Hi, the welding-cell builders we supply want a six-axis arc welding robot arm that they can drop into their own cells, complete with wire feeder and a 350 A MIG torch (60% duty). They weld long frames in tight jigs, so the torch cable mustn't hang where it can catch on the work, and stray welding current mustn't find its way through the arm. It should carry 6 kg on top of the torch at a reach of 2078 mm, and take 20, 20 and 11 N m on the fourth, fifth and sixth axes. The base should swing at least 140° each way at 150°/s, and the torch should turn 300° each way at 600°/s. It has to come back to a point within ±0.1 mm.

With feeder and torch it may weigh 223 kg, as the cells' floors and lifting gear are built for that. Our cabinet runs on three-phase 380 V and has 4.3 kW for the motors. The arm must be IP54. It stands on existing floor plates with four M16 anchors on a 376 mm square and two 12 mm dowels, at (−188, −155) and (188, 155) from its centre. The torch comes with its collision sensor, which has a 45 mm spigot, six M4 screws on a 68 mm circle and a 5 mm pin on the same circle, 15° from a screw; its cable is 20 mm thick. A fitter with hand tools must be able to change wearing parts on site and set the axes back to zero.

We expect to sell 400 a year. It's a mid-priced machine: cost matters, but not more than uptime. We have turning, milling, sheet metal, welding, painting and assembly in house, and good contacts with iron and aluminium foundries, forges, plastic and rubber moulders, gear cutters, heat treaters and drive suppliers.

**Design reasoning**

## What the reach and the payload ask

The reach is measured to the wrist centre. I split it into a 200 mm offset at the base, a 760 mm lower arm, and a forearm 1100 mm long that lies 200 mm off the elbow axis: 200 + 760 + √(200² + 1100²) = 2078 mm.

The worst static case is the arm stretched out level. The tool face is then 760 + 1118 + 102 = 1980 mm from J2, so 6 kg alone asks 6 × 9.81 × 1.98 = 117 N m. With the arm's own weight I estimate 789 N m at J2 and 244 N m at J3. The arm is mostly carrying itself, so mass beyond the elbow has to be fought for.

Play matters as much. One arcminute at the base moves the wrist by 0.6 mm. That rules out ordinary planetary gearheads.

## Where the cables go decides the layout

| Question | Chosen | Alternative | Why it loses |
|---|---|---|---|
| Torch cable | through forearm and wrist | outside, in a loop | 300° of torch turn winds about 280 mm of cable round an 86 mm sensor, right beside the work |
| Cables at J1 | rolling loop of radius 160 round a solid reducer | hollow reducer | 15 cables make a bundle of about 39 mm; the motor would have to move aside and drive through an extra gear pair |
| J2 weight | motor alone | spring balancer | 840 N m is 6% above the estimated 789, which must still be worked out exactly; a balancer adds mass and must follow 240° of travel |
| Wrist motors | at the root of the fork, with belts | behind the elbow, with long tubes | two nested rotating tubes with bearings inside a 113 mm shank; my choice costs J3 about 13 N m |
| Feeder | behind the elbow | on the turret | behind J3 it offsets the forearm's weight, and the torch cable has no J2 or J3 loop |
| Lower arm | ductile iron | aluminium | the same section would bend about 2.4 times as much |

## Six drives within 4.3 kW

The motors are 1.5, 1.5, 0.8, 0.2, 0.15 and 0.15 kW, which makes 4.3. J1 to J3 have cycloidal reducers whose own main bearings carry the links. J4 to J6 have hollow strain wave units.

| Axis | Ratio | Load, N m | Rated, N m | Speed, °/s | Motor, rpm |
|---|---|---|---|---|---|
| J1 | 111 | acceleration | 840 | 168 | 3110 |
| J2 | 111 | 789 (estimate) | 840 | 148 | 2740 |
| J3 | 121 | 244 (estimate) | 245 | 160 | 3230 |
| J4 | 100 | 20 | 43 | 330 | 5500 |
| J5 | 77.9 | 20 | 26 | 450 | 5840 |
| J6 | 50.2 | 11 | 15 | 700 | 5860 |

The large motors may turn at 3500 rpm and the small ones at 6000. J6's drive crosses the J5 axis, so its motor also turns when J5 moves. That adds 450/6 = 75 rpm and still leaves it under 6000.

Twelve M12 screws hold each large carrier by friction: 12 × 65 kN × 0.15 × 0.065 m = 7600 N m, against a peak of 2100. At J4 the eight M5 in the elbow hold 8 × 9 kN × 0.15 × 0.05 m = 540 N m against 92. Pilots centre every reducer. Diamond pins only clock them, since a round pin beside a pilot would fix the same distance twice.

## A wrist with a hole through it

The 20 mm cable passes a 23 mm acetal liner. J6 therefore can't have its motor on its axis. A belt in the far cheek drives a cross shaft, then mitre gears, then spur gears with 29 teeth beside the bore and 47 round it, and last a hollow 30:1 unit. These gears come before the reducer, so their play is divided by at least 31: 0.12 mm between the spur teeth moves the wire tip, some 50 mm off the axis, by less than 0.01 mm.

An endless swivel in the torch keeps J4 and J6 from twisting the cable. J5's change of length is taken up by a bow between the cheeks, estimated at R60 or more.

## Pieces, at 400 a year

This volume pays for foundry patterns but not for die-casting tools.

| Pieces | Material | Process | What it asks of the shape |
|---|---|---|---|
| Base, turret, lower arm | ductile iron | sand cast, milled | cored hollows, walls mostly 5 to 6 mm, each joint's seats reached in one set-up |
| Elbow, forearm, wrist body | aluminium A356 | sand cast, heat treated, milled | deep threads, or flats for hardened washers, where reducers are held |
| Connector box, hood, dome, belt and cheek covers | aluminium A356 | sand cast, faced | flat rims |
| Motor flanges, pulleys, shaft guard | aluminium 6061-T6 | turned; grooves milled | round blanks |
| J4 shaft, trunnion, spacers | steel C45 | turned | few chuckings |
| Cross shaft | steel 42CrMo4 | turned, journal ground | one journal for bearings and seal |
| Pinion shaft, J6 gear | steel 16MnCr5 | turned, hobbed, hardened, ground | room for the hob |
| Tool flange; wrist tube | stainless 303; 304 | turned | no paint |
| Guide sleeve, wrist liner | acetal | turned | smooth bores |
| Motor plates, feeder bracket | steel S235 | laser cut; bracket welded | flat blanks |
| Feeder shells; tray | steel DC01; galvanised DX51D | punched or laser cut, bent | inside bends equal to the sheet's thickness |

Motors, reducers, bearings, belts, mitre gears, seals, wire drive and torch are bought.

## Keeping 350 A to itself

The 70 mm² welding lead has its own hole in every clamp, away from the encoder cables. The feeder stands on four insulators 22 mm high, and a plastic holder separates the live torch body from the sensor. A stray wire end in the feeder then can't send current through the arm's bearings.

## Stops

A soft steel pin of 28 mm stops J1 beyond its working range. It bends in a full-speed overrun and is replaced. J2 and J3 have jacketed studs at their rear limits only.

## Building and servicing it

The turret gets both large drives on the bench and goes onto the base. Lower arm and elbow follow. The wrist is built complete, put in the fork and screwed to the J5 reducer before the trunnion enters from the far side. The forearm then joins the elbow, and the feeder and torch come last.

The encoder cells sit on their own cover in the rear plate and are changed with the cabinet on. Belts are reached by taking off one cover; for J4 the forearm's access plate comes off too, and the torch cable and wrist leads must be unplugged. Gauge slots set J1, J2, J3 and J6 to zero, and gauge pins set J4 and J5. J1's reducer and dust seal need a stand that is open below, with the turret slung from a hoist.

## Check against the brief

| Target | Verdict |
|---|---|
| Reach 2078 mm | met, 2078 |
| 6 kg on top of the torch | **missed**: with the load's centre at the tool face J3 has an estimated 1% or less in hand and J2 6%; 20 mm further out J3 is over its rating |
| 20, 20, 11 N m at the wrist | met: 43, 26, 15 |
| Base 140° each way, 150°/s | met: 160°, 168°/s |
| Torch 300° each way, 600°/s | met: 360°, 700°/s |
| ±0.1 mm | to be tested |
| 223 kg | **missed**: estimated 242 kg, 9% over |
| 380 V, 4.3 kW | 4.3 kW met by the motors' rated outputs; losses and short peaks come on top, so the draw must be worked out, and the buyer asked whether the cabinet can give it and take the 230 V drives that J3 to J6 need |
| 350 A at 60% | lead, connectors and torch chosen for it; heating to be tested |
| No stray current | insulated; to be tested |
| Cable clear of the work | to be tested: inside the forearm and wrist, but exposed under the fork's root and between the cheeks, where its bow changes with J5 |
| IP54 | **missed**: openings in feeder and forearm |
| Floor plate, sensor face | met: 18 mm holes for M16 on a 376 mm square, 12 mm dowel holes at (−188, −155) and (188, 155); 45 mm seat, six M4 on 68 mm and a 5 mm pin 15° from one |
| Service on site | met for belts, cells, torch and zero setting; missed for J1's reducer and the base's dust seal, as the turret's screws are reached only from under the base; changing J1's cable loop without lifting the turret, and J2's to J6's reducers with the arm slung, is to be tested |
| Uptime | not shown: the life of reducers and belts has to be worked out, and that of the torch cable tested at R60, three times its thickness |
| 400 a year | the processes suit it; the hours per arm must be worked out against the shops' capacity |
| Mid price | not costed; castings, bought parts and hours must be priced before release |

The excess mass is the price of iron up to the elbow. At least 19 kg must go, first by casting the base in aluminium, whose sections have to be worked out, with a steel ring under the heads of J1's carrier screws, as their 65 kN each would crush it. J3's thin margin comes from the mass beyond it, so any weight added to the forearm must be won back elsewhere. J3 needs the next larger reducer, since its motor can give 3.8 × 121 × 0.8 = 368 N m; each kilogram this adds comes on top of the 19 kg and costs J2 7.5 of the estimated 51 N m it has in hand, so J2's load must be worked out again.

For IP54 the cable hood has no port, as no cable needs one and a 46 mm hole would let in spray. The feeder's shells have no louvres, as twelve a side would each stand open by 6 mm. The doubtful places are the feeder's gas opening and the seams round its roof, and the torch cable's window in the forearm. Behind the window the cables are jacketed, the motors IP65 and the coupler sealed. The feeder needs sealed shells, and the window a guard with a rubber lip that also covers the cable under the fork's root; the feeder's heating is then to be tested.

Forward, J2 and J3 rely on the controller alone. Both need forward stops that hold a full-speed overrun, as a runaway arm could crush someone. Their rear studs, on M10 threads, must be shown to hold one too. The J2 cable loop has yet to be tried on a real arm. At J1's rated torque, starts and stops stress the elbow's web by an estimated ±28 MPa, against a fatigue limit of about 60. At the 2100 N m peak that would be 70 if the elbow took all of it, so this also needs a test. Until it is passed, J1's drive is limited to 840 N m, with slower starts and stops, as a broken web would drop the forearm. In an emergency stop the drive slows J1 before the brake drops, which alone would put 16 × 111 = 1776 N m on it. A power cut still drops the brake at once, which by the same sum is 59 MPa, so the test must cover that too. J1's stop pin is far harsher: 30 to 40 kN at 0.227 m are 6800 to 9100 N m, or 230 to 300 MPa if the elbow took all of it, and the cast aluminium yields at about 170. The web must therefore be made stronger, unless its true share of a full-speed overrun into the pin is worked out to lie below yield and a test bears that out.

The model that follows doesn't have the forward stops, the aluminium base with its ring, J3's larger reducer, the sealed shells and the window's guard yet. The stops, the web's proof against an overrun, mass, J3's reducer, the sealing and the pricing hold up its release; the stand can follow, if the buyer accepts it and a hoist for J1's reducer and seal, which is still to be asked.

design.py (build123d, millimetres) builds the pieces and their assembly, and ends with product, the parts list, where each made piece names the folder of its shop programs. Its other words: bodies: what moves as one, the first standing still; joins: how the copies of a body hold; joints: a tree, each at 0 in the pose drawn; stops: copies that meet at the end of a range; couples: gears, screws, belts and cables; cables: drawn only; order: each copy with the way it comes from, and how far; show: about six seconds of the product at work; stands: false if it is held, hung or bolted down; mounted: what a wall, door or bench holds; yearly: how many are made in a year; spec: the ratings, loads, sizes and flows of such a product; drives: what moves each axis; tools: tool points with their payload. Part 1 of 6:

FILE: design.py
"""Six-axis arc welding robot: 6 kg payload, 2078 mm reach, hollow wrist, wire feeder and 350 A torch."""

from functools import cache
from math import acos, atan2, cos, degrees, hypot, pi, radians, sin, tan
from typing import NamedTuple

from build123d import *


# Axes
SHOULDER_X, SHOULDER_Z = 200, 535
ARM_LENGTH, ELBOW_RISE, FOREARM_LENGTH = 760, 200, 1100
POSE = {"J1": 90, "J2": -25.6, "J3": 31.6, "J4": 4, "J5": 53.4, "J6": 0}
TRAVEL = {"J1": (-160, 160), "J2": (-90, 150), "J3": (-100, 75), "J4": (-190, 190), "J5": (-130, 130), "J6": (-360, 360)}

# Metric screws: pitch, clearance hole, socket head's diameter, key
PITCH = {3: 0.5, 4: 0.7, 5: 0.8, 6: 1.0, 8: 1.25, 10: 1.5, 12: 1.75}
CLEAR = {3: 3.4, 4: 4.5, 5: 5.5, 6: 6.6, 8: 9, 10: 11, 12: 13.5}
HEAD = {3: 5.5, 4: 7, 5: 8.5, 6: 10, 8: 13, 10: 16, 12: 18}
KEY = {3: 2.5, 4: 3, 5: 4, 6: 5, 8: 6, 10: 8, 12: 10}
LEAD_IN = 0.5
FIT, WIDE_FIT = 0.04, 0.1  # what comes off a spigot that enters an H7 seat, and off a reducer's pilot
GLUE = 0.02  # what is added to a seat in which retaining compound holds a ring
DIAMOND_LAND, DIAMOND_ANGLE = 0.25, 30  # a diamond pin's two lands, as a part of its diameter, and the slope of the flats beside them
DIAMOND_GRIP = 0.01  # by so much its p6 shank is larger than the H7 hole, so that it can't turn
MARK = 4  # width of the zero marks
WASHER = {4: (4.3, 9, 0.8), 5: (5.3, 10, 1)}  # ISO 7089: bore, outside, thickness
SLIT = 0.2  # through which a cable is laid into a rubber block; it closes when the block is squeezed
X, Y, Z = Vector(1, 0, 0), Vector(0, 1, 0), Vector(0, 0, 1)


def polar(r, angle):
    return r * cos(radians(angle)), r * sin(radians(angle))


def ring(pcd, count, start=0):
    return [polar(pcd / 2, start + 360 * k / count) for k in range(count)]


def corners(a, b):
    return [(a, b), (-a, b), (-a, -b), (a, -b)]


def shifted(points, u, v):
    return [(p[0] + u, p[1] + v, *p[2:]) for p in points]


class Dowel(NamedTuple):
    """A diamond pin that clocks a face; half of it lies on each side. Its head has the same play as the pilot beside it."""
    d: float
    length: float
    at: tuple
    play: float = FIT


class Cycloid(NamedTuple):
    """A two-stage cycloidal reducer. Heights count from its output face toward the motor."""
    carrier: float
    case: float
    flange: float
    pilot: float
    flange_from: float
    flange_to: float
    length: float
    case_holes: list
    case_screw: int
    output_holes: list
    output_screw: int
    planets: list
    hub: float  # of the input gear, where the lip seal runs
    seal: float
    motor_at: float
    ratio: int
    output_dowel: Dowel
    case_dowel: Dowel


class Servo(NamedTuple):
    """A housed AC servo. Its flange face is at z = 0 and its shaft points down."""
    frame: float
    flange: float
    stator: float  # where the stator, the brake and the encoder end
    brake: float
    length: float
    pilot: float
    pilot_height: float
    pcd: float
    screw: int
    shaft: float
    shaft_length: float
    key: float
    end_screw: int
    plug_at: float


class StrainWave(NamedTuple):
    """A hollow strain wave unit. Heights count from the circular spline's face, which has tapped holes, toward the diaphragm of the flexspline, whose flange has through holes."""
    output: float
    wave: float
    bore: float
    flange: float
    body: float
    flange_from: float
    flange_to: float
    length: float
    output_holes: list
    flange_holes: list
    wave_holes: list
    ratio: int
    output_dowel: Dowel
    case_dowel: Dowel


# Drives. J4 has a unit of the large-bore series, which is rated lower than the standard one; its circular spline stands still, and those of J5 and J6 turn
CLUSTERS = [polar(r, a + b) for a in (60, 180, 300) for r, b in ((70, -17), (70, 0), (70, 17), (49.5, 0))]
ROWS = [(s * u, v) for s in (1, -1) for u, v in ((31, -20), (34, 0), (31, 20))]
RV110 = Cycloid(168, 192, 250, 182, 55, 75, 95, ring(226, 12), 8, CLUSTERS, 12, ring(84, 3), 40, 55, 121, 111, Dowel(10, 24, polar(70, 28)), Dowel(8, 24, polar(113, -45), WIDE_FIT))
RV25 = Cycloid(100, 120, 148, 118, 27, 45, 63, ring(134, 16, 11.25), 5, ROWS, 10, ring(52, 2, 90), 32, 45, 141, 121, Dowel(8, 20, polar(41, 58)), Dowel(5, 20, polar(67, 0), WIDE_FIT))
SERVO130 = Servo(130, 12, 120, 180, 207, 110, 5, 145, 8, 22, 55, 6, 6, 136)
SERVO110 = Servo(110, 12, 116, 160, 184, 95, 5, 130, 8, 19, 50, 6, 5, 74)
SERVO60 = Servo(60, 7, 62, 92, 112, 50, 3, 70, 4, 14, 22, 5, 3, 78)
SERVO40 = Servo(40, 5, 70, 98, 116, 30, 2.5, 46, 4, 8, 18, 2, 3, 84)
SW32 = StrainWave(110, 65, 55, 136, 116, 4, 30, 36, ring(100, 8), ring(125, 8), ring(72, 6), 50, Dowel(5, 12, polar(50, 22.5)), Dowel(5, 12, polar(62.5, 22.5)))
SW32_HUB, SW32_SEAL = (80, 9), (75, 5)  # the input shaft's flange in front of the circular spline, and the seal at each of its ends
SW25 = StrainWave(85, 60, 29, 110, 110, 6.5, 22, 24, ring(72, 6, 30), [polar(51, a + b) for a in (0, 180) for b in (-60, -30, 30, 60)], [], 30, Dowel(4, 10, polar(36, 165)), Dowel(3, 8, polar(51, 180)))
SW20 = StrainWave(70, 42, 21, 90, 76, 31, 37, 39, [polar(31, a + b) for a in (90, 270) for b in (-22.5, 0, 22.5)], ring(83, 6, 30), ring(27, 4), 80, Dowel(3, 10, polar(31, 0)), Dowel(3, 8, polar(41.5, 0)))
RECESS = 3  # how far a carrier enters its link
MOTOR_FLANGE, MOTOR_FLANGE_SCREWS, GREASE_PORTS, SHOULDER_WALL = 22, corners(79, 18), [(0, 77), (0, -77)], 12
SHOULDER_SEAT, SHOULDER_SEAT_R, SHOULDER_SEAT_ENDS = 10, 31.5, corners(54, 18)  # the wall that is left under the milled seats of the motor flange's screws, and their round ends
J3_MOTOR_WALL, MOTOR_THREAD = 17, 15  # the elbow's wall under its motor, and the depth of the blind threads for the motors of J1 to J3

# HTD 5M belts, 9 wide
BELT_PITCH, BELT_WIDTH, BELT_BACK, PITCH_LINE = 5, 9, 1.7, 0.57
GROOVE_D, GROOVE_DEPTH = 3.2, 2.1
PULLEY_BOSS, PULLEY_FLANGE, PULLEY_FACE = 1, 1.5, 10.5
PULLEY_WASHER, PULLEY_WASHER_D, SUNK_HEAD = 2.5, 45, 2.24  # the washer spans the bore and is the outer flange; the head of its screw (ISO 10642), in diameters
PULLEY_LENGTH = PULLEY_BOSS + PULLEY_FLANGE + PULLEY_FACE
SMALL_TEETH, J5_TEETH, J4_MOTOR_TEETH, J4_SHAFT_TEETH = 26, 25, 24, 48

# Base
FOOT, FOOT_HEIGHT, FOOT_CORNER, FOOT_RELIEF, RELIEF_DEPTH = 435, 37, 30, 128, 7
ANCHOR_PITCH, DOWEL_Y = 376, 155
FLOOR, HOLD_DOWNS = 14, ring(320, 4, 45)  # the floor carries 2400 N m from the pedestal to the drum at 70 MPa; its holes hold the casting on the mill and are plugged
DRUM_R, DRUM_TOP, DRUM_WALL = 203.5, 192, 6
PEDESTAL_R, J1_OUTPUT_Z = 92, 141
DUCT_HALF, DUCT_START, DUCT_END, DUCT_BOTTOM, DUCT_TOP = 165, 155, 268, 22, 158
BOX_HALF, BOX_END, BOX_BOTTOM, BOX_TOP, BOX_WALL = 185, 316, 12, 178, 5
BOX_MID = (BOX_BOTTOM + BOX_TOP) / 2
PANEL = 4
DRUM_SEAL, DRUM_SEAL_DEPTH = 401, 6  # an axial lip seal in the drum's rim runs on the turret's skirt
# The J1 stop is a ductile pin, held in the duct's roof and floor. A full-speed overrun of 550 J bends it by about 22 degrees at 30 to 40 kN, and it is then replaced
STOP_AT, STOP_D, STOP_SLEEVE, STOP_SOCKET, STOP_FOOT, STOP_TOP, STOP_BOSS, STOP_SCREW_Z = (0, 227), 28, 32, 29, DUCT_TOP + 3, 222, 52, 143
BUFFER_D, BUFFER_LENGTH = 22, 34  # of the studs that end J2 and J3 three degrees behind their rear limits
J1_OUTLET, J1_OUTLET_Y = (-21, 128), 98  # x, z and face of the port through which old grease leaves the bottom of the J1 reducer
DUCT_SCREWS = shifted(corners(148, 51), 0, (DUCT_BOTTOM + DUCT_TOP) / 2)
PANEL_SCREWS = shifted(corners(173, 71) + [(0, 74), (0, -74)], 0, BOX_MID)
# Sockets on the connector plate: x, z. Power and signal are bulkhead housings of size 16B, the others have a thread
SOCKETS = {"power": (-100, 123), "signal": (-100, 67), "welding": (110, 126), "grease": (110, 84), "gas": (110, 52)}
SOCKET_THREADS, BULKHEADS, BULKHEAD_CUTOUT, BULKHEAD_SCREWS = {"welding": 32, "grease": 16, "gas": 16}, ("power", "signal"), (86, 35), corners(51.5, 16)
BOARD_AT, BOARD_SIZE, BOARD_HOLES, BOARD_STANDOFF = (20, 122), (90, 44), corners(40, 17), 10
# The cells ride on a cover of their own, and are changed from outside with the cabinet on
BATTERY_AT, BATTERY_HOLES, BATTERY_HATCH = (20, 62), [(-36, 0), (36, 0)], (86, 38)
BATTERY_COVER, BATTERY_COVER_SCREWS, GASKET, GASKET_SQUEEZED = (114, 56), corners(50, 20), 1.5, 1.25
EARTH_AT = (-70, 35)  # x, z of the earth screw in the duct


class Lead(NamedTuple):
    """A cable of the harness, with its place in the drum's saddles, in the lid's grommet and the conduit, and in the arm's saddles."""
    d: float
    stacked: tuple
    bunched: tuple
    flat: tuple = ()


class Saddle(NamedTuple):
    """A rubber block under a steel plate. Each row of holes (diameter, place) is slit open, and two screws squeeze the block onto all cables at once."""
    length: float
    height: float
    screw: int
    screws: list
    holes: list


# The welding lead lies apart from the rest, and furthest from the encoders' cables
MOTOR_LEADS = {"J1 power": Lead(10, (-1, 13.5), (11, 20)), "J1 encoder": Lead(6, (-11, 13.5), (-2, 25)), "J2 power": Lead(10, (-1, -13.5), (11, -20)), "J2 encoder": Lead(6, (-11, -13.5), (-2, -25))}
ARM_LEADS = {"J3 power": Lead(8, (-13.5, -4.5), (-7.5, -9), (-5, -4.5)), "J3 encoder": Lead(5, (-21, 4.5), (-20, 3), (-25.5, 4.5)),
             "J4 power": Lead(6, (-5.5, 4.5), (-9, 0.5), (-4.5, 4.5)), "J4 encoder": Lead(5, (-21.5, -4.5), (-20, -3), (-26, -4.5)),
             "J5 power": Lead(6, (-13.5, 4.5), (-9.5, 9.5), (-12, 4.5)), "J5 encoder": Lead(5, (-19, 13.5), (-16, 8), (-19, 4.5)),
             "J6 power": Lead(6, (-5, -4.5), (-15.5, -7), (-13.5, -4.5)), "J6 encoder": Lead(5, (-19, -13.5), (-15, 0), (-20, -4.5)),
             "feeder": Lead(7, (3, -4.5), (-0.5, -3.5), (4, -4.5)), "gas": Lead(8, (3, 4.5), (-1.5, 5.5), (4, 4.5)), "welding": Lead(16, (16.5, 0), (19, 0), (19, 0))}
LEADS = MOTOR_LEADS | ARM_LEADS
WRIST_LEADS = {"J6 encoder": (4, 3.5), "J6 power": (4, -3.5), "J5 power": (-4, -3.5), "J5 encoder": (-4, 3.5)}  # with their places in the forearm's saddle
DRUM_CLAMP = Saddle(68, 40, 5, [(-28, 0), (28, 0)], [(lead.d, lead.stacked) for lead in LEADS.values()])
ARM_CLAMP = Saddle(78, 21, 5, [(-33, 0), (33, 0)], [(lead.d, lead.flat) for lead in ARM_LEADS.values()])
SHANK_CLAMP = Saddle(36, 18, 4, [(-13, 0), (13, 0)], [(LEADS[name].d, at) for name, at in WRIST_LEADS.items()])
SADDLE_WIDTH, SADDLE_PLATE, GLAND_SIZE, CONDUIT_D, CONDUIT_AT = 16, 3, (54, 40), 34, (-9, 0)
LOOP_R, BASE_SADDLE_ANGLE, TURRET_SADDLE_ANGLE, GLAND_ANGLE = 160, 120, 185, 149
ARM_SADDLES = [(-84, 420), (-62, 600)]
# The conduit's clamp on the arm tilts it away from the arm's face, so that the J2 loop always stands up on the far side, clear of the stop
CONDUIT_CLAMP_AT, CONDUIT_CLAMP, CONDUIT_RISE, CONDUIT_TILT, CONDUIT_SCREWS = (-66, 300), (80, 24, 55), 28, 25, [(-33, 0), (33, 0)]
# Places of the cables in the elbow's two press seals, in the entry of the J4 sleeve, and in the grommet of the feeder's shelf
ELBOW_LEADS = dict(zip(("J3 power", "J5 power", "J5 encoder", "J4 power", "J4 encoder", "J6 encoder", "J6 power", "J3 encoder"), [(0, 0)] + ring(19, 7, 180 / 7)))
FAR_LEADS = {name: (-u, v) for name, (u, v) in ELBOW_LEADS.items() if "J4" not in name}
SLEEVE_LEADS = {name: polar(16.5, 225 + 30 * k) for k, name in enumerate(WRIST_LEADS)}
PACK_LEADS = {"welding": (5, 4), "gas": (-1, -10), "feeder": (-9, -4)}
TORCH_CABLE_D = 20

# Turret
SKIRT_BOTTOM, DECK = 195, 256
J1_MOTOR_Z = J1_OUTPUT_Z + RV110.motor_at
HOUSING_R, HOUSING_NEAR, HOUSING_FAR = 135, -57, 55
J2_OUTPUT_Y = -121
TOWER_HALF, IRON_WALL = 64, 6
TOWER = [(88, 250), (88, 500), (322, 500), (296, 320), (262, 264), (190, 236)]
GUSSET_ROOT = [(150, 228), (150, 349), (172, 349), (256, 258), (200, 228)]
TURRET_GUSSET = [(-110, [(150, 228), (150, 324), (163, 324), (235, 246), (200, 228)]), (-78, GUSSET_ROOT), (-61, GUSSET_ROOT)]  # sections: y, outline
TROUGH_R, TROUGH_INNER, TROUGH_BOTTOM, TROUGH_TOP = 272, 108, 228, 308
TROUGH_NEAR, TROUGH_FOLD, TROUGH_NOTCH, TROUGH_END, TROUGH_SLOPE = -215, -140, -131, -5, 10
LID, LID_PORT, LID_PORT_AT, LID_COLLAR = 2, 70, polar(LOOP_R, GLAND_ANGLE), 62
LOOP_Y, LOOP_WIDTH = -2, 20  # the lifting loop
NOTCH_PAD, NOTCH_SCREWS = (-220, -188, 264, 303), shifted(corners(6, 6), -204, 286)
LID_SCREWS = [polar(265, 200), polar(265, 163), polar(115, 198), polar(115, 150), (-128, 152)]
SLOPE_SCREWS = [(-128, -208), (-14, -208)]
HOOD_NEAR, HOOD_FAR, HOOD_RISE = -213, -125, 17
HOOD = [(-4, 229), (-4, 295), (9, 324), (114, 272), (87, 230)]
HOOD_SCREWS = [(7, 306), (4, 237), (100, 267), (83, 239)]
HOOD_FLANGE_SCREWS = [(22, 346), (112, 301)]

# Lower arm: x across, y along the joints, z from J2 toward J3
ARM_FACE, ARM_BACK, ARM_INNER, ARM_WALL = -176, -132, -118, 5
HUB2_R, HUB2_FACE, HUB3_R, HUB3_FACE = 102, -164, 66, -157
ARM_REAR = [(-100, -10), (-128, 100), (-149, 200), (-163, 300), (-168, 400), (-163, 495), (-143, 595), (-101, 695), (-64, 765)]
ARM_FRONT = [(96, 30), (78, 88), (50, 135), (21, 200), (-3, 300), (-11, 400), (-10, 497), (6, 595), (33, 660), (63, 742)]
POCKET2 = [(-93, -12), (-107, 80), (-109, 140), (-91, 170), (-57, 177), (-16, 160), (34, 118), (78, 72), (92, 30)]
POCKET3 = [(-58, 768), (-81, 694), (-91, 635), (-67, 610), (-25, 621), (15, 664), (43, 708), (51, 750)]
POCKET_FLOOR, HUB_BLEND = -138, 12
RIM_RAMPS = [(HUB2_FACE, 40, 290, 50), (HUB3_FACE, 744, 68, 40)]  # face, z of the ramp's foot, the way it falls, and its length
CLAMP_PADS, CLAMP_PITCH, CLAMP_TOP = [(-68, 216), (-77, 574)], 60, -180
ARM_ROOM = [(-80, 150), (-120, 195), (-200, 195), (-200, 590), (-105, 590), (-75, 635), (-25, 650), (0, 600), (100, 600), (100, 190), (0, 190), (-22, 140)]
J2_BUFFER_AT, J3_MARK_X = (-121, 167), 10

# Elbow: origin on J3, x along the forearm, z toward J4
J3_OUTPUT_Y, RING_R, WEB_R, WEB_HALF = -121, 80, 98, 20
J4_R, J4_REAR, J4_FRONT, J4_WALL = 74, 84, 255, 6
# Where the web meets the belt's wall it swells into a haunch on each side, and its back ends in a round throat, as J1 twists it to and fro
HAUNCH_AT, HAUNCH_HALF, HAUNCH_TOP, HAUNCH_FOOT, THROAT_AT, THROAT_R = (90, 120), 32, 44, 130, (J4_REAR + 2, 105), 12
J4_UNIT_X, J4_SCREW_X, J4_WALL_BORE, J4_BACK_FACE = J4_FRONT - 2, 239, 88, 113  # the reducer's seat, and the milled face behind it on which its screws bear
J4_OUTPUT_X = J4_UNIT_X + SW32.flange_to
DOME_AT, DOME_SIZE, DOME_CORNER, DOME_SEAM, DOME_TOP, DOME_WALL = (152, 184), (136, 154), 42, -126, -178, 4
# Cover screws stand in notches: place, and the way the notch opens
DOME_NOTCHES = shifted([(63, 28, 0), (63, -28, 0), (-63, 30, 180), (18, 72, 90), (-28, 72, 90), (18, -72, 270)], *DOME_AT)
DOME_SCREWS = [p[:2] for p in DOME_NOTCHES]
SPOUT_Y, SPOUT_END, SPOUT_D = -152, (71, 105), 48
J4_MOTOR_AT = (-77, 188)  # y, z
J4_WINDOW, WINDOW_R, WINDOW_STOCK = (-32.5, 32.5, -33, 31.5), 5.5, 2.5  # the belt motors' windows are milled, and leave 1 or more at the ends of their travel
HARNESS_ENTRY, J3_LEADS_AT, PRESS_SEAL, GREASE_Y = (100, -99, 123), (132, 150), (40, 14), -8  # each hole passes a motor's plug
J3_EAR_AT, J3_BUFFER_AT = (85, 4), (-87, 33)
J4_GAUGE_R, J4_LUG_R = 81, 87  # at zero a pin of 4 passes through the lugs on housing and collar
GUARD_D, GUARD_COLLAR, GUARD_END = 83, (86, 2), 236
J4_PLATE, J4_PLATE_SCREWS = 4, [(16, 43), (16, -38)]
BELT_COVER_DEPTH, BELT_COVER_WALL, BELT_COVER_R, BELT_LOBE_R, BELT_COVER_TAPER = 31, 4, 76, 48, 14
BELT_COVER_SCREWS = shifted([polar(70, a) for a in (22.5, 112.5, 247.5, 337.5)], 0, ELBOW_RISE) + shifted([(-42, 0)], *J4_MOTOR_AT)
TOP_PADS, TOP_PAD_Z = (120, 192), 279
FEEDER_PAD_X, FEEDER_SCREWS = -99, shifted(corners(42, 18), 0, 50)
J4_PULLEY_X = 74  # where the belt's pulleys begin

# Forearm: x along J4 from the foot of J3
COLLAR_FROM, COLLAR_TO = 257, 301
SHANK, SHANK_CORNER, SHANK_END, SHANK_WALL, RIDGE_TOP = 113, 54, 640, 5, 68
PLATE_FROM, PLATE_TO, PLATE_HEIGHT, PLATE_SEAT, PLATE = 325, 648, 72, -61, 3
PLATE_SCREWS = [(x, z) for x in (363, 612) for z in (29, -29)]
# Flare from shank to fork: x, half width, bottom, top, corner radius
FLARE = [(SHANK_END, SHANK / 2, -SHANK / 2, SHANK / 2, SHANK_CORNER), (675, 58, -62, 62, 55), (710, 65, -72, 73, 58), (745, 74, -77, 86, 58), (790, 80, -77, 95, 44), (840, 80, -77, 88, 40)]
CHEEK_INNER, CHEEK_FLOOR, CHEEK_OUTER, COVER_OUTER, CHEEK_R = 63, 71, 86, 97, 61
CHEEK = [(723, -25, 12), (723, 103, 70), (850, 96, 400), (FOREARM_LENGTH + CHEEK_R, 53, 60), (FOREARM_LENGTH + CHEEK_R, -78, 60), (846, 2, 120), (794, -3, 50), (769, -25, 24)]
CHEEK_NOTCHES = [(786, 93, 92), (871, 87, 83), (977, 73, 82), (1087, 57.5, 82), (1153, -16, -17), (1066, -48.5, 256), (972, -24.5, 256), (864, 2.5, 256), (752, -19.5, 270), (728.5, 17, 180)]
CHEEK_SCREWS = [p[:2] for p in CHEEK_NOTCHES]
CHEEK_SCREW_BOSS = 10  # slim enough to be fed through the cheek's wall
SLOT_END, CHEEK_BOSS_TOP = 900, 86
FORK_WALL, ROOT_POCKET = 7, [(901, -1, 8), (901, 78, 8), (1000, 62, 8), (1000, -24, 8)]
CHEEK_RELIEFS = {1: [(732, -14, 6), (732, 52, 12), (760, 76, 12), (802, 80, 6), (802, 8, 6), (770, -14, 6)], -1: [(832, 16, 6), (832, 82, 6), (888, 78, 6), (888, 8, 6)]}
COUPLER_X, SHANK_SADDLE_X, COUPLER_SEAT, COUPLER_SCREWS = 585, 510, 44, [(-26, 0), (26, 0)]  # behind the access plate
J5_GAUGE_AT, J5_GAUGE = (45, -8), 5  # at zero a pin passes through the far cheek into the wrist
J5_KEY_HOLES = SW20.output_holes[1::3]  # in the far cheek: the wrist is turned to bring each of its screws under one of them
J5_MOTOR_AT, J6_MOTOR_AT = (791, 52), (845, 50)  # x, z
WRIST_PLATE, WRIST_PLATE_SCREWS, WRIST_WINDOW = 4, [(-33, 0), (33, 0), (0, -33)], (-23.5, 23.5, -24, 21.5)
WINDOW_DEPTH, MOTOR_ROOM_HALF = 16, 60
J5_OUTPUT_Y = -CHEEK_FLOOR + SW20.flange_from
PULLEY_Y = 77  # where the wrist's pulleys begin

# Wrist: origin at the wrist centre, x along J6
EAR_R, EAR_INNER, EAR_OUTER, FAR_EAR_HALF, EAR_HUB_Y, HUB_FLAT_TO = 54, 46, 60, 25, -28, 19
HORN_D, HORN_FROM, HORN_TO, HORN_THROAT, HORN_R = 42, 34, 44, 22.5, 6  # the torch cable's bell mouth
WRIST_SIZE, WRIST_CORNER, WRIST_ROUND, WRIST_BACK, WRIST_FACE, WRIST_COVER = (120, 100), 11, 118, 65, 85, 5
WRIST_SCREWS = corners(51, 41)
J6_OUTPUT_X, FLANGE_FACE, FLANGE_D = 91, 102, 84
TOOL_PILOT, TOOL_HOLES, TOOL_DOWEL = 45, ring(68, 6), Dowel(5, 10, polar(34, 15))  # tool face: pilot 45 H7, six M4 and a pin hole 5 H7
FLANGE_SEAL = 100
# J6 gear train, module 1
PINION_Y, PINION_TEETH, GEAR_TEETH, GEAR_FROM, GEAR_TO, BACKLASH = 38, 29, 47, 58, 66, 0.06
INPUT_D, INPUT_BEARING, INPUT_FROM = 35, (44, 5), 52  # the J6 unit's hollow input shaft and its bearing 6707
MITRE_TEETH, MITRE_BACK, MITRE_LENGTH, SHIM = 20, 20, 13, 0.3
PINION_BEARINGS = (20, 48)
TRUNNION_SCREWS, TRUNNION_O_RING, TRUNNION_GLAND = corners(8, 13.5), (24, 1), (26, 0.75)

# Wire feeder, in the elbow's frame
FEEDER_REAR, FEEDER_FRONT, FEEDER_HALF, FEEDER_FLOOR, FEEDER_TOP, FEEDER_BEVEL = -406, -90, 81, 113, 315, 28
FEEDER_MID = (FEEDER_REAR + FEEDER_FRONT) / 2
SHELL, TRAY, SHELF, GUSSET = 1.5, 2, 6, 4
SHELF_TOP, GUSSET_TIP, GUSSET_FOOT = 91, -333, -35
POSTS = [(x, y) for x in (-374, -106) for y in (-64, 64)]
SHELL_SCREWS, SHELL_SCREW_Z = (-355, -149), 125
LATCHES = (-315, -152)
WIRE_Y = 35
DRIVE_X, SOCKET_X = -237, -186
DRIVE_FEET = shifted(corners(45, 19), DRIVE_X, 17)
VALVE_AT = (-138, -31)
VALVE_FEET = shifted([(-12, 0), (12, 0)], *VALVE_AT)
PACK_HOLE, PACK_HOLE_D, PACK_BORE, PACK_COLLAR = (-134, 22), 40, 32, 36

# Torch, along J6 from the wrist centre
SENSOR_END, HOLDER_END, NECK_BEND_AT, NECK_BEND_R, NECK_ANGLE, NECK_D = 180, 246, 508, 80, 26, 20
NECK_TAIL, NOZZLE_LENGTH = 14, 70
GAS_BORE, GAS_PORT, GAS_PORTS_AT = 4.5, 2.5, 28  # the gas's way through its inlet and the diffuser, and the diffuser's four ports


# ---------------------------------------------------------------- sketches and holes

def at_x(x):
    """Points on it are (y, z)."""
    return Plane((x, 0, 0), x_dir=Y, z_dir=X)


def at_y(y):
    """Points on it are (x, z)."""
    return Plane((0, y, 0), x_dir=X, z_dir=-Y)


def at_z(z):
    return Plane.XY.offset(z)


def on(plane, points):
    return [plane.from_local_coords((u, v, 0)) for u, v in points]


def outline(plane, points):
    """A closed sketch through points (u, v); (u, v, r) rounds that corner."""
    turns = []
    for before, p, after in zip(points[-1:] + points[:-1], points, points[1:] + points[:1]):
        here = Vector(p[0], p[1])
        a, b = (Vector(before[0], before[1]) - here).normalized(), (Vector(after[0], after[1]) - here).normalized()
        r, half = p[2] if len(p) > 2 else 0, acos(max(-1, min(1, a.dot(b)))) / 2
        turns.append([here + a * (r / tan(half)), here + (a + b).normalized() * (r / sin(half) - r), here + b * (r / tan(half))] if r else [here])
    edges = []
    for turn, following in zip(turns, turns[1:] + turns[:1]):
        if len(turn) > 1:
            edges.append(Edge.make_three_point_arc(*turn))
        if (following[0] - turn[-1]).length > 1e-6:
            edges.append(Edge.make_line(turn[-1], following[0]))
    return plane * Face(Wire(edges))


def curved(plane, *runs):
    """A closed sketch of splines, joined by straight lines."""
    edges = []
    for run, following in zip(runs, runs[1:] + runs[:1]):
        edges += [Edge.make_spline([Vector(*p) for p in run]), Edge.make_line(run[-1], following[0])]
    return plane * Face(Wire(edges))


def panel(plane, width, height, r=0, at=(0, 0)):
    return outline(plane, [(u + at[0], v + at[1], r) for u, v in corners(width / 2, height / 2)])


def span(plane, u0, u1, v0, v1, r=0):
    return outline(plane, [(u1, v1, r), (u0, v1, r), (u0, v0, r), (u1, v0, r)])


def window(plane, edges, at, stock=0):
    """A motor's window, as milled or, with stock, as cast."""
    u0, u1, v0, v1 = edges
    return span(plane, at[0] + u0 + stock, at[0] + u1 - stock, at[1] + v0 + stock, at[1] + v1 - stock, WINDOW_R)


def disc(plane, d, at=(0, 0), bore=0):
    circles = [Wire.make_circle(size / 2, Plane((*at, 0))) for size in (d, bore) if size]
    return plane * Face(circles[0], circles[1:])


def discs(plane, d, points):
    return [disc(plane, d, p) for p in points]


def lobes(plane, a, ra, b, rb):
    """Two circles and their tangents: a belt's line, or a slot."""
    way, wrap = degrees(atan2(b[1] - a[1], b[0] - a[0])), degrees(acos((ra - rb) / hypot(b[0] - a[0], b[1] - a[1])))
    first = [Vector(*a) + Vector(*polar(ra, way + t)) for t in (wrap, 180, -wrap)]
    second = [Vector(*b) + Vector(*polar(rb, way + t)) for t in (-wrap, 0, wrap)]
    return plane * Face(Wire([Edge.make_three_point_arc(*first), Edge.make_line(first[2], second[0]), Edge.make_three_point_arc(*second), Edge.make_line(second[2], first[0])]))


def notches(plane, width, spots):
    """Round-ended notches (u, v, the way it opens) in a cover's edge."""
    return [lobes(plane, (u, v), width / 2, (u + polar(12, way)[0], v + polar(12, way)[1]), width / 2) for u, v, way in spots]


def turned(points, plane=Plane.XY):
    """Half section of a round piece about the plane's normal: points (diameter, height) or (diameter, height, radius)."""
    return outline(Plane(plane.origin, x_dir=plane.x_dir, z_dir=-plane.y_dir), [(p[0] / 2, *p[1:]) for p in points])


def rounded(face, amount, way, r, ends=(0, 1)):
    """An extrusion with the edges of its start (0) and end (1) rounded."""
    solid = Solid.extrude(face, way * amount)
    levels = [face.center().dot(way) + amount * end for end in ends]
    return solid.fillet(r, [e for e in solid.edges() if any(all(abs((e @ t).dot(way) - level) < 1e-4 for t in (0, 0.4, 1)) for level in levels)])


class Holes(NamedTuple):
    """Like holes that start at spots and go along way. head: a counterbore (diameter, height) above the spot."""
    kind: str  # drilled, reamed, bored (flat floor), seat (H7, with a lead-in), dowel (reamed, blind), tapped (blind) or threaded (through)
    spots: list
    way: Vector
    d: float
    depth: float
    head: tuple = ()
    cored: float = 0  # what the casting or an earlier hole leaves open
    sink: float = 0  # diameter of a countersink of 90 degrees

    @property
    def drill_depth(self):
        return self.depth + 3 * PITCH[self.d] if self.kind == "tapped" else self.depth + (self.kind == "dowel")

    @property
    def lead_in(self):
        """The large seats take O-rings."""
        return 2 * LEAD_IN if RV25.pilot <= self.d <= RV110.pilot else LEAD_IN

    def section(self):
        d, depth = self.d, self.depth
        top = [(0, -self.head[1]), (self.head[0], -self.head[1]), (self.head[0], 0), (d, 0)] if self.head else [(0, 0), (d, 0)]
        if self.kind == "seat":
            top = [(0, 0), (d + 2 * self.lead_in, 0), (d, self.lead_in)]
        if self.sink:
            top = [(0, 0), (self.sink, 0), (d, (self.sink - d) / 2)]
        if self.kind in ("tapped", "dowel"):
            core = d - (PITCH[d] if self.kind == "tapped" else 0.2)
            return top + [(d, depth), (core, depth), (core, self.drill_depth), (0, self.drill_depth + core / 2 * tan(radians(20)))]
        return top + [(d, depth), (0, depth)]

    def seats(self, lift=0):
        """Where the screws stand: the head on the spot, or lift above it."""
        return [Location(Plane(p - self.way * lift, z_dir=-self.way)) for p in self.spots]

    def threads(self):
        return [{"male": False, "d": self.d, "pitch": PITCH[self.d], "from": list(p), "to": list(p + self.way * self.depth)} for p in self.spots]


def drill(*groups):
    for holes in groups:
        tool = Solid.revolve(turned(holes.section()), 360, Axis.Z)
        add([tool.moved(Location(Plane(p, z_dir=holes.way))) for p in holes.spots], mode=Mode.SUBTRACT)


def dowel_hole(plane, dowel, way):
    return Holes("dowel", on(plane, [dowel.at]), way, dowel.d, dowel.length / 2 + 0.5)


class Mark(NamedTuple):
    """A slot from a to b, milled along way. At an axis's zero it lines up with its partner, and a flat gauge enters both."""
    a: Vector
    b: Vector
    way: Vector
    depth: float


def engrave(*marks):
    for a, b, way, depth in marks:
        extrude(lobes(Plane(a, x_dir=b - a, z_dir=way), (0, 0), MARK / 2, ((b - a).length, 0), MARK / 2), depth, way, mode=Mode.SUBTRACT)


def gear_outline(plane, teeth, phase=0):
    """Involute teeth of module 1 and 20 degrees; the middle of a tooth lies at phase."""
    base, root, tip = teeth / 2 * cos(radians(20)), teeth / 2 - 1.25, teeth / 2 + 1
    involute = lambda r: degrees(tan(acos(min(1, base / r))) - acos(min(1, base / r)))
    half = lambda r: degrees((pi / 2 - BACKLASH) / teeth) + involute(teeth / 2) - involute(r)
    edges, start = [], max(base, root)
    for k in range(teeth):
        mid = phase + 360 * k / teeth
        rise, fall = ([polar(r, mid + side * half(r)) for r in (start, (2 * start + tip) / 3 + 0.2, tip)] for side in (-1, 1))
        edges += [Edge.make_three_point_arc(*rise), Edge.make_line(rise[2], fall[2]), Edge.make_three_point_arc(*fall[::-1])]
        gap = [polar(root, mid + half(root)), polar(root, mid + 360 / teeth - half(root))]
        if start > root:
            edges += [Edge.make_line(fall[0], gap[0]), Edge.make_line(gap[1], polar(start, mid + 360 / teeth - half(start)))]
        edges.append(Edge.make_line(*gap))
    return plane * Face(Wire(edges))


def case_seat(rv, plane, end):
    """The seat, the threads and the dowel hole for a reducer's case. plane: the output face, looking at the motor; end: the height at which the seat ends."""
    shoulder = plane.offset(rv.flange_to)
    return [Holes("seat", [shoulder.origin], plane.z_dir, rv.pilot, end - rv.flange_to, cored=rv.pilot - 6), Holes("tapped", on(shoulder, rv.case_holes), plane.z_dir, rv.case_screw, 2 * rv.case_screw + 1),
            dowel_hole(shoulder, rv.case_dowel, plane.z_dir)]


def motor_seat(rv, servo, plane, wall):
    """The motor's pilot and threads, the seat of the lip seal, and the hole for the input gear through the rest of the wall."""
    face, floor, way = plane.offset(rv.motor_at), plane.offset(rv.motor_at - servo.pilot_height - 1), -plane.z_dir
    return [Holes("seat", [face.origin], way, servo.pilot, servo.pilot_height + 1, cored=rv.hub), Holes("seat", [floor.origin], way, rv.seal, 8, cored=rv.hub),
            Holes("bored", [floor.offset(-8).origin], way, rv.hub + 6, wall - servo.pilot_height - 8, cored=rv.hub), Holes("tapped", on(face, ring(servo.pcd, 4, 45)), way, servo.screw, MOTOR_THREAD)]


def normal(plane):
    return Axis(plane.origin, plane.z_dir)


def radial(angle, z):
    """A place on the J1 cable loop, with x pointing outward."""
    return Plane((*polar(LOOP_R, angle), z), x_dir=(*polar(1, angle), 0), z_dir=Z)


J1_FACE = at_z(J1_OUTPUT_Z)
J2_FACE = Plane((SHOULDER_X, J2_OUTPUT_Y, SHOULDER_Z), x_dir=X, z_dir=Y)
J3_FACE = Plane((0, J3_OUTPUT_Y, 0), x_dir=X, z_dir=Y)
J4_AXIS = Plane((0, 0, ELBOW_RISE), x_dir=Y, z_dir=X)
ALONG_X, ALONG_Y = at_x(0), Plane((0, 0, 0), x_dir=X, z_dir=Y)


# ---------------------------------------------------------------- base

BASE_OUTPUT = Holes("drilled", on(at_z(J1_OUTPUT_Z - 28), CLUSTERS), Z, CLEAR[12], 28, (19, 6))
BASE_HOLD_DOWNS = Holes("drilled", on(at_z(FOOT_HEIGHT), HOLD_DOWNS), -Z, 8, FLOOR)
BASE_SADDLE = radial(BASE_SADDLE_ANGLE, FOOT_HEIGHT)
STOP_THREAD = Holes("threaded", [Vector(0, STOP_AT[1] + STOP_BOSS / 2, STOP_SCREW_Z)], -Y, 8, (STOP_BOSS - STOP_D) / 2 + 1)
OUTLET_THREAD = Holes("tapped", on(at_y(J1_OUTLET_Y), [J1_OUTLET]), -Y, 10, 11)
OUTLET_WAY = [Holes("drilled", OUTLET_THREAD.spots, -Y, 7, J1_OUTLET_Y - 40), Holes("bored", [Vector(J1_OUTLET[0], 40, J1_OUTPUT_Z)], -Z, 12, J1_OUTPUT_Z - J1_OUTLET[1] + 4)]
J1_MARK_Y, J1_MARK_FACE = 2, DRUM_R + 3
TURRET_PAD, TURRET_PAD_FACE = (-22, 26, SKIRT_BOTTOM, 219), DRUM_R + 1.5  # milled, as it passes the stop pin's sleeve with 4 to spare
BASE_MARK = Mark(Vector(-J1_MARK_FACE - 3, -J1_MARK_Y, DRUM_TOP), Vector(-J1_MARK_FACE + 1, -J1_MARK_Y, DRUM_TOP), -Z, 10)
EARTH_THREAD = Holes("tapped", on(at_y(FOOT / 2 + 4), [EARTH_AT]), -Y, 6, 11)
BASE_JIG_HOLES = [EARTH_THREAD, Holes("tapped", on(BASE_SADDLE, DRUM_CLAMP.screws), -Z, 5, 8.5), STOP_THREAD, OUTLET_THREAD, OUTLET_WAY[0]]
ANCHORS = Holes("drilled", on(at_z(FOOT_HEIGHT - 2), corners(ANCHOR_PITCH / 2, ANCHOR_PITCH / 2)), -Z, 18, FOOT_HEIGHT - 2, (38, 2))  # for M16
DUCT_THREADS = Holes("tapped", on(at_y(DUCT_END), DUCT_SCREWS), -Y, 6, 12)
BASE_HOLES = [
    Holes("seat", [Z * (J1_OUTPUT_Z + RECESS)], -Z, RV110.carrier, RECESS), BASE_OUTPUT, dowel_hole(J1_FACE, RV110.output_dowel, -Z), OUTLET_WAY[1],
    Holes("reamed", on(at_z(0), [(-ANCHOR_PITCH / 2, -DOWEL_Y), (ANCHOR_PITCH / 2, DOWEL_Y)]), Z, 12, FOOT_HEIGHT),
    Holes("bored", on(at_z(STOP_FOOT), [STOP_AT]), -Z, STOP_D, STOP_FOOT - STOP_SOCKET),
    Holes("seat", [Z * DRUM_TOP], -Z, DRUM_SEAL, DRUM_SEAL_DEPTH, cored=2 * (DRUM_R - DRUM_WALL)),
]

@cache
def base_casting():
    top, duct_mid = J1_OUTPUT_Z + RECESS, (DUCT_BOTTOM + DUCT_TOP) / 2
    with BuildPart() as part:
        add(rounded(panel(at_z(0), FOOT, FOOT, FOOT_CORNER), FOOT_HEIGHT, Z, 4, [1]))
        relief = [(-FOOT_RELIEF - 1, -1), (FOOT_RELIEF + 1, -1), (FOOT_RELIEF - RELIEF_DEPTH, RELIEF_DEPTH, 6), (RELIEF_DEPTH - FOOT_RELIEF, RELIEF_DEPTH, 6)]
        for plane in (at_x(0), at_y(0)):
            extrude(outline(plane, relief), FOOT, both=True, mode=Mode.SUBTRACT)
        revolve(turned([(0, FOOT_HEIGHT - 1), (2 * DRUM_R + 12, FOOT_HEIGHT - 1), (2 * DRUM_R + 12, FOOT_HEIGHT), (2 * DRUM_R, FOOT_HEIGHT, 5), (2 * DRUM_R, DRUM_TOP), (0, DRUM_TOP)]), Axis.Z)
        # Cable duct
        extrude(span(at_y(100), 17 - DUCT_HALF, DUCT_HALF - 17, 30, DUCT_TOP + 3, 6), DUCT_START - 99, Y)
        extrude(span(at_y(DUCT_START), -DUCT_HALF, DUCT_HALF, DUCT_BOTTOM, DUCT_TOP, 7), DUCT_END - DUCT_START, Y)
        extrude(span(at_x(-J1_MARK_FACE), -24, 20, DRUM_TOP - 24, DRUM_TOP), 7, X)
        # Ring-shaped cable room round the pedestal, whose top closes the J1 grease room, and the hollow underside
        inner = 2 * (DRUM_R - DRUM_WALL)
        revolve(turned([(0, top), (2 * PEDESTAL_R, top), (2 * PEDESTAL_R, 100), (2 * PEDESTAL_R + 16, FOOT_HEIGHT, 8), (inner, FOOT_HEIGHT, 6), (inner, DRUM_TOP + 1), (0, DRUM_TOP + 1)]), Axis.Z, mode=Mode.SUBTRACT)
        revolve(turned([(0, -1), (inner, -1), (inner - 4, FOOT_HEIGHT - FLOOR, 6), (2 * PEDESTAL_R, FOOT_HEIGHT - FLOOR, 12), (168, 100), (168, J1_OUTPUT_Z - 29, 3), (60, J1_OUTPUT_Z - 29), (56, J1_OUTPUT_Z - 10, 5), (0, J1_OUTPUT_Z - 10)]), Axis.Z, mode=Mode.SUBTRACT)
        extrude(span(at_y(150), -95, 95, 43, DUCT_TOP - 8, 12), 80, Y, mode=Mode.SUBTRACT)
        inside = [(6 - DUCT_HALF, 56, 4), (-137, 56, 8), (-137, DUCT_BOTTOM + 6, 4), (137, DUCT_BOTTOM + 6, 4), (137, 56, 8), (DUCT_HALF - 6, 56, 4)]
        inside += [(u, 2 * duct_mid - v, r) for u, v, r in inside[::-1]]
        extrude(outline(at_y(FOOT / 2 + 4), inside), DUCT_END, Y, mode=Mode.SUBTRACT)
        pockets = [(-158, 162, 4), (-136, 162, 4), (-90, 192), (90, 192), (136, 162, 4), (158, 162, 4), (158, 240), (-158, 240)]
        extrude(outline(at_z(57), pockets), 66, Z, mode=Mode.SUBTRACT)
        extrude(outline(at_z(43), [(-136, 164), (-90, 193), (90, 193), (136, 164), (136, 241), (-136, 241)]), DUCT_TOP - 51, Z, mode=Mode.SUBTRACT)
        # Bosses of the stop pin in the duct's roof and floor, and of the grease outlet
        extrude(span(at_z(DUCT_TOP - 22), -STOP_BOSS / 2, STOP_BOSS / 2, DRUM_R - 4, STOP_AT[1] + STOP_BOSS / 2, 6), STOP_FOOT - DUCT_TOP + 22, Z)
        extrude(disc(at_z(DUCT_BOTTOM), STOP_BOSS - 4, STOP_AT), 28, Z)
        extrude(disc(at_y(J1_OUTLET_Y), 22, J1_OUTLET), 14, -Y)
    return part.part


def make_base():
    with BuildPart() as part:
        add(base_casting())
        drill(*BASE_HOLES, *BASE_JIG_HOLES, ANCHORS, DUCT_THREADS, BASE_HOLD_DOWNS)
        engrave(BASE_MARK)
    return part.part


BOX_FIXING = Holes("drilled", on(at_y(DUCT_END + 7), DUCT_SCREWS), -Y, CLEAR[6], 7, (13, 1))
BOX_HOLES = [BOX_FIXING, Holes("tapped", on(at_y(BOX_END), PANEL_SCREWS), -Y, 4, 9)]


@cache
def box_casting():
    size, mid = (2 * BOX_HALF, BOX_TOP - BOX_BOTTOM), (0, BOX_MID)
    with BuildPart() as part:
        add(rounded(panel(at_y(DUCT_END), *size, 9, mid), BOX_END - DUCT_END, Y, 5, [0]))
        extrude(panel(at_y(DUCT_END + 8), size[0] - 2 * BOX_WALL, size[1] - 2 * BOX_WALL, 5, mid), 60, Y, mode=Mode.SUBTRACT)
        extrude(span(at_y(DUCT_END - 1), -135, 135, DUCT_BOTTOM + 8, DUCT_TOP - 8, 10), 12, Y, mode=Mode.SUBTRACT)
        extrude(discs(at_y(DUCT_END + 7), 17, PANEL_SCREWS), BOX_END - DUCT_END - 7, Y)
    return part.part


def make_connector_box():
    with BuildPart() as part:
        add(box_casting())
        drill(*BOX_HOLES)
    return part.part


# ---------------------------------------------------------------- turret

TROUGH_PLANE = Plane((0, TROUGH_FOLD, TROUGH_TOP), x_dir=X, z_dir=(0, -sin(radians(TROUGH_SLOPE)), cos(radians(TROUGH_SLOPE))))
SLOPE_SPOTS = on(TROUGH_PLANE, shifted(SLOPE_SCREWS, 0, -TROUGH_FOLD))
HOOD_SEAT = HOOD_FAR + 5
MOUTHS = [(J1_FACE, SKIRT_BOTTOM - J1_OUTPUT_Z), (J2_FACE, HOUSING_NEAR - J2_OUTPUT_Y)]
TURRET_SADDLE, GLAND = radial(TURRET_SADDLE_ANGLE, SKIRT_BOTTOM), radial(GLAND_ANGLE, DECK)
TURRET_HOLES = [
    *[Holes("bored", [face.offset(mouth).origin], face.z_dir, RV110.flange + 1, RV110.flange_to - mouth, cored=RV110.flange - 5) for face, mouth in MOUTHS],
    *[holes for face in (J1_FACE, J2_FACE) for holes in case_seat(RV110, face, RV110.motor_at)],
    *[Holes("drilled", on(face.offset(RV110.motor_at), MOTOR_FLANGE_SCREWS), face.z_dir, CLEAR[6], SHOULDER_WALL) for face in (J1_FACE, J2_FACE)],
    Holes("tapped", on(TURRET_SADDLE, DRUM_CLAMP.screws), Z, 5, 9.5),
]
TURRET_MARKS = [Mark(*on(at_y(-TURRET_PAD_FACE), [(J1_MARK_Y, SKIRT_BOTTOM - 3), (J1_MARK_Y, TURRET_PAD[3])]), Y, 1.2),
                Mark(*on(at_y(HOUSING_NEAR), [(SHOULDER_X, SHOULDER_Z + r) for r in (RV110.flange / 2 - 2, HOUSING_R + 3)]), Y, 5)]
# Drains of the trough, which lies outside the sealed drum
TURRET_DRAINS = [Holes("drilled", on(at_z(TROUGH_BOTTOM + 5), [(-238, 40), (-200, -110)]), -Z, 8, 5)]
TURRET_JIG_HOLES = [
    Holes("threaded", on(at_y(TROUGH_NOTCH - 2), NOTCH_SCREWS), Y, 4, 7),
    Holes("tapped", on(at_y(HOOD_SEAT), HOOD_FLANGE_SCREWS), Y, 5, 9),
    Holes("tapped", on(at_z(TROUGH_TOP), LID_SCREWS), -Z, 4, 8), Holes("tapped", SLOPE_SPOTS, -TROUGH_PLANE.z_dir, 4, 8),
    Holes("tapped", on(at_y(-TURRET_PAD_FACE), [(-12, 207), (16, 207)]), Y, 4, 6), Holes("tapped", on(at_x(236), [(27, 213)]), -X, 6, 10),
]


def trough_plan(plane, inset=0, end=TROUGH_END):
    """The cable trough seen from above: a ring round the J1 motor, notched at the rear, straight on the near side."""
    outer, inner, fold = TROUGH_R - inset, TROUGH_INNER + inset, TROUGH_NOTCH + inset
    rim = [(-(outer ** 2 - fold ** 2) ** 0.5, fold), polar(outer, 180), polar(outer, 159.5 + inset / 4)]
    hub = [polar(inner, 132 + inset / 2), polar(inner, 200), (TROUGH_END - 20, -(inner ** 2 - (TROUGH_END - 20) ** 2) ** 0.5)]
    near = [hub[2], (end, hub[2][1]), (end, TROUGH_NEAR + inset), (-138 + 0.7 * inset, TROUGH_NEAR + inset), (-164 + 0.7 * inset, fold), rim[0]]
    far = [rim[2], (-128, 162 - inset), hub[0]]
    lines = [Edge.make_line(a, b) for run in (near, far) for a, b in zip(run, run[1:])]
    return plane * Face(Wire([Edge.make_three_point_arc(*rim), Edge.make_three_point_arc(*hub), *lines]))


@cache
def turret_casting():
    wall, centre = IRON_WALL, (SHOULDER_X, SHOULDER_Z)
    with BuildPart() as trough:
        extrude(trough_plan(at_z(TROUGH_BOTTOM)), TROUGH_TOP - TROUGH_BOTTOM, Z)
        extrude(trough_plan(at_z(TROUGH_BOTTOM + 5), 5, TROUGH_END + 1), 90, Z, mode=Mode.SUBTRACT)
        extrude(discs(at_z(TROUGH_BOTTOM + 2), 12, LID_SCREWS + [(p.X, p.Y) for p in SLOPE_SPOTS]), TROUGH_TOP - TROUGH_BOTTOM - 2, Z)
        extrude(span(at_y(TROUGH_NOTCH - 2), *NOTCH_PAD, 3), 3, Y)
        split(bisect_by=TROUGH_PLANE, keep=Keep.BOTTOM)
    with BuildPart() as hollow:
        revolve(turned([(RV110.flange + 14, SKIRT_BOTTOM - 1), (2 * DRUM_R - 2 * wall, SKIRT_BOTTOM - 1), (2 * DRUM_R - 2 * wall, 222), (2 * DRUM_R - 24, DECK - 8, 4), (RV110.flange + 14, DECK - 8, 6)]), Axis.Z)
        extrude([span(at_z(SKIRT_BOTTOM - 2), 0, 250, y - 5, y + 5) for y in (-60, 60)] + [span(at_z(SKIRT_BOTTOM - 2), 186, 250, -38, 38)], 70, Z, mode=Mode.SUBTRACT)
        extrude(span(at_y(-TURRET_PAD_FACE), TURRET_PAD[0], TURRET_PAD[1], SKIRT_BOTTOM + 3, TURRET_PAD[3], 4), 13, Y, mode=Mode.SUBTRACT)
        extrude(panel(TURRET_SADDLE.offset(-2), 90, SADDLE_WIDTH), 70, Z, mode=Mode.SUBTRACT)
    with BuildPart() as tower_room:
        extrude(outline(at_y(wall - TOWER_HALF + 1), [(95, DECK + 2, 6), (95, 470), (311, 470), (289, 322), (250, DECK + 6, 6)]), 2 * (TOWER_HALF - wall - 1), Y)
        extrude(span(Plane((296, 0, 320), x_dir=Y, z_dir=(180, 0, -26)), -40, 44, 34, 140, 8), 12, both=True)
        extrude(disc(at_y(0), 2 * HOUSING_R, centre), TOWER_HALF, both=True, mode=Mode.SUBTRACT)
        extrude(outline(at_y(-103), [(13, DECK + 2, 5), (13, 331, 5), (70, 419, 5), (156, 398, 5), (149, DECK + 2, 5)]), 28, Y)
        extrude(span(at_y(-80), 100, 140, DECK + 8, 385, 8), 30, Y)
        extrude(span(at_y(50), 99, 133, DECK + 8, 392, 6), 33, Y)
        loft([outline(at_y(y), [(162, DECK + 8, 4), (162, top, 4), (front, DECK + 8, 4)]) for y, top, front in ((-103, 316, 210), (-76, 342, 234), (-50, 342, 234))], ruled=True)
    with BuildPart() as loop:
        extrude(outline(at_y(LOOP_Y), [(79, 560), (79, 714, 26), (212, 642), (150, 560)]), LOOP_WIDTH, Y)
        extrude(outline(at_y(LOOP_Y), [(96, 600), (96, 685, 10), (165, 648)]), LOOP_WIDTH, Y, mode=Mode.SUBTRACT)
        fillet([e for e in loop.edges() if abs((e @ 0 - e @ 1).Y) < 1], 4)
    with BuildPart() as part:
        revolve(turned([(0, SKIRT_BOTTOM), (2 * DRUM_R, SKIRT_BOTTOM), (2 * DRUM_R, 222), (2 * DRUM_R - 10, DECK, 5), (204, DECK), (198, J1_MOTOR_Z + SHOULDER_WALL, 4), (0, J1_MOTOR_Z + SHOULDER_WALL)]), Axis.Z)
        # Tower, shoulder housing, buttresses and gusset
        add(rounded(outline(at_y(-TOWER_HALF), TOWER), 2 * TOWER_HALF, Y, 5))
        add(rounded(disc(at_y(HOUSING_NEAR), 2 * HOUSING_R, centre), HOUSING_FAR - HOUSING_NEAR, Y, 4))
        add(rounded(outline(at_y(-110), [(5, 250), (5, 335), (66, 428), (166, 404), (157, 250)]), 42, Y, 3, [0]))
        extrude(outline(at_y(-70), [(86, 250), (86, 423), (166, 404), (157, 250)]), 12, Y)
        extrude(outline(at_y(60), [(92, 250), (92, 400), (140, 400), (140, 250)]), 30, Y)
        loft([outline(at_y(y), points) for y, points in TURRET_GUSSET], ruled=True)
        extrude(outline(at_y(HOOD_SEAT), [(6, 331), (18, 358), (125, 305), (113, 280), (100, 250), (6, 250)]), 14, Y)
        for y, way in ((HOUSING_NEAR, -Y), (HOUSING_FAR, Y)):
            extrude(disc(at_y(y), 2 * HOUSING_R - 9, centre), 11, way, mode=Mode.SUBTRACT)
            extrude(outline(at_y(y), [(80, 452), (330, 464), (330, 520), (80, 520)]), 11, way, mode=Mode.SUBTRACT)
        # Lifting loop, J1 stop lug and zero mark
        add(loop.part)
        fillet(part.edges(Select.NEW), 5)
        extrude(outline(at_z(SKIRT_BOTTOM), [(180, -38), (234, -34, 12), (234, 38, 3), (180, 38)]), 47, Z)
        extrude(span(at_x(234), 18, 35, 200, 225, 1), 2, X)
        extrude(span(at_y(-TURRET_PAD_FACE), *TURRET_PAD), 7, Y)
        add(trough.part)
        # Hollows: under the deck, in the tower with its window, round the J2 motor, and the harness gland's opening
        add(hollow.part, mode=Mode.SUBTRACT)
        add(tower_room.part, mode=Mode.SUBTRACT)
        revolve(turned([(0, RV110.motor_at + SHOULDER_WALL), (198, RV110.motor_at + SHOULDER_WALL, 4), (202, 101, 5), (2 * HOUSING_R - 18, 101, 5), (2 * HOUSING_R - 14, 190), (0, 190)], J2_FACE), normal(J2_FACE), mode=Mode.SUBTRACT)
        extrude(panel(GLAND.offset(2), *GLAND_SIZE, 8), 18, -Z, mode=Mode.SUBTRACT)
        # Each reducer's bore ends at a shoulder for the motor flange, with a window for the motor and the grease ports
        for face, mouth in MOUTHS:
            extrude(disc(face.offset(mouth), RV110.flange - 5), RV110.flange_to - mouth, mode=Mode.SUBTRACT)
            extrude(disc(face.offset(RV110.flange_to), RV110.pilot - 6), RV110.motor_at - RV110.flange_to - 2, mode=Mode.SUBTRACT)
            shoulder = face.offset(RV110.motor_at - 3)
            extrude([panel(shoulder, SERVO130.frame + 4, SERVO130.frame + 4, 10), lobes(shoulder, GREASE_PORTS[0], 10, GREASE_PORTS[1], 10)], SHOULDER_WALL + 4, face.z_dir, mode=Mode.SUBTRACT)
    return part.part


def make_turret():
    with BuildPart() as part:
        add(turret_casting())
        drill(*TURRET_HOLES, *TURRET_DRAINS, *TURRET_JIG_HOLES)
        for face, _ in MOUTHS:
            seats = [lobes(face.offset(RV110.motor_at + SHOULDER_SEAT), (u, v), SHOULDER_SEAT_R, (u, -v), SHOULDER_SEAT_R) for u, v in SHOULDER_SEAT_ENDS[:2]]
            extrude(seats, SHOULDER_WALL - SHOULDER_SEAT + 1, face.z_dir, mode=Mode.SUBTRACT)
        engrave(*TURRET_MARKS)
    return part.part


HOOD_WAY = Vector(0, HOOD_FAR - HOOD_NEAR, HOOD_RISE)
HOOD_FIXING = Holes("drilled", on(at_y(HOOD_FAR), HOOD_FLANGE_SCREWS), Y, CLEAR[5], 5)
HOOD_HOLES = [HOOD_FIXING, Holes("tapped", on(at_y(HOOD_NEAR), HOOD_SCREWS), Y, 4, 7)]


@cache
def hood_casting():
    with BuildPart() as part:
        extrude(outline(at_y(HOOD_NEAR), HOOD), HOOD_WAY.length, HOOD_WAY.normalized())
        room = [(-6, 233.5), (-6, 291), (0, 293), (11, 318.5), (108, 270), (84.5, 234)]
        extrude(outline(at_y(HOOD_NEAR), room), HOOD_WAY.length, HOOD_WAY.normalized(), mode=Mode.SUBTRACT)
        extrude(discs(at_y(HOOD_NEAR), 14, HOOD_SCREWS), 14, Y)
        extrude(outline(at_y(HOOD_FAR), [(-4, 262), (-4, 312), (16, 357), (122, 304), (96, 262)]), HOOD_SEAT - HOOD_FAR, Y)
        revolve(turned([(0, 200), (2 * DRUM_R + 4, 200), (2 * DRUM_R + 4, 224), (2 * DRUM_R - 5, DECK + 2), (0, DECK + 2)]), Axis.Z, mode=Mode.SUBTRACT)
    return part.part


def make_hood():
    with BuildPart() as part:
        add(hood_casting())
        drill(*HOOD_HOLES)
    return part.part


# ---------------------------------------------------------------- lower arm

HUB2_SCREWS = Holes("drilled", on(at_y(J2_OUTPUT_Y - 28), CLUSTERS), Y, CLEAR[12], 28, (19, J2_OUTPUT_Y - 28 - HUB2_FACE))
HUB3_SCREWS = Holes("drilled", on(at_y(J3_OUTPUT_Y - 24), shifted(ROWS, 0, ARM_LENGTH)), Y, CLEAR[10], 24, (17, J3_OUTPUT_Y - 24 - HUB3_FACE))
ARM_PLUGS = [Holes("threaded", on(at_y(face + 10), [spot]), Y, 10, J2_OUTPUT_Y - face - 10, (16, 10)) for face, spot in ((HUB2_FACE, polar(72, 124)), (HUB3_FACE, (0, ARM_LENGTH + 37)))]
FLOOR_PADS = [(-52, 141), (-36, 661)]
SADDLE_Y = ARM_INNER - 1
ARM_SEATS = [Holes("seat", [Y * ARM_INNER], -Y, RV110.carrier, RECESS), Holes("seat", [Vector(0, ARM_INNER, ARM_LENGTH)], -Y, RV25.carrier, RECESS),
             dowel_hole(J3_FACE, RV110.output_dowel, -Y), dowel_hole(Plane(J3_FACE.origin + Z * ARM_LENGTH, x_dir=X, z_dir=Y), RV25.output_dowel, -Y)]
LUG_Y, J2_LUG, J3_LUG = -98, (-14, 14, 126, 150), (J3_MARK_X - 12, J3_MARK_X + 12, 657, 676)
ARM_MARKS = [Mark(Vector((x0 + x1) / 2, LUG_Y, z0 - 3), Vector((x0 + x1) / 2, LUG_Y, z1 + 3), -Y, 4) for x0, x1, z0, z1 in (J2_LUG, J3_LUG)]
J2_BUFFER_THREAD = Holes("tapped", on(at_y(SADDLE_Y), [J2_BUFFER_AT]), -Y, 10, 15)
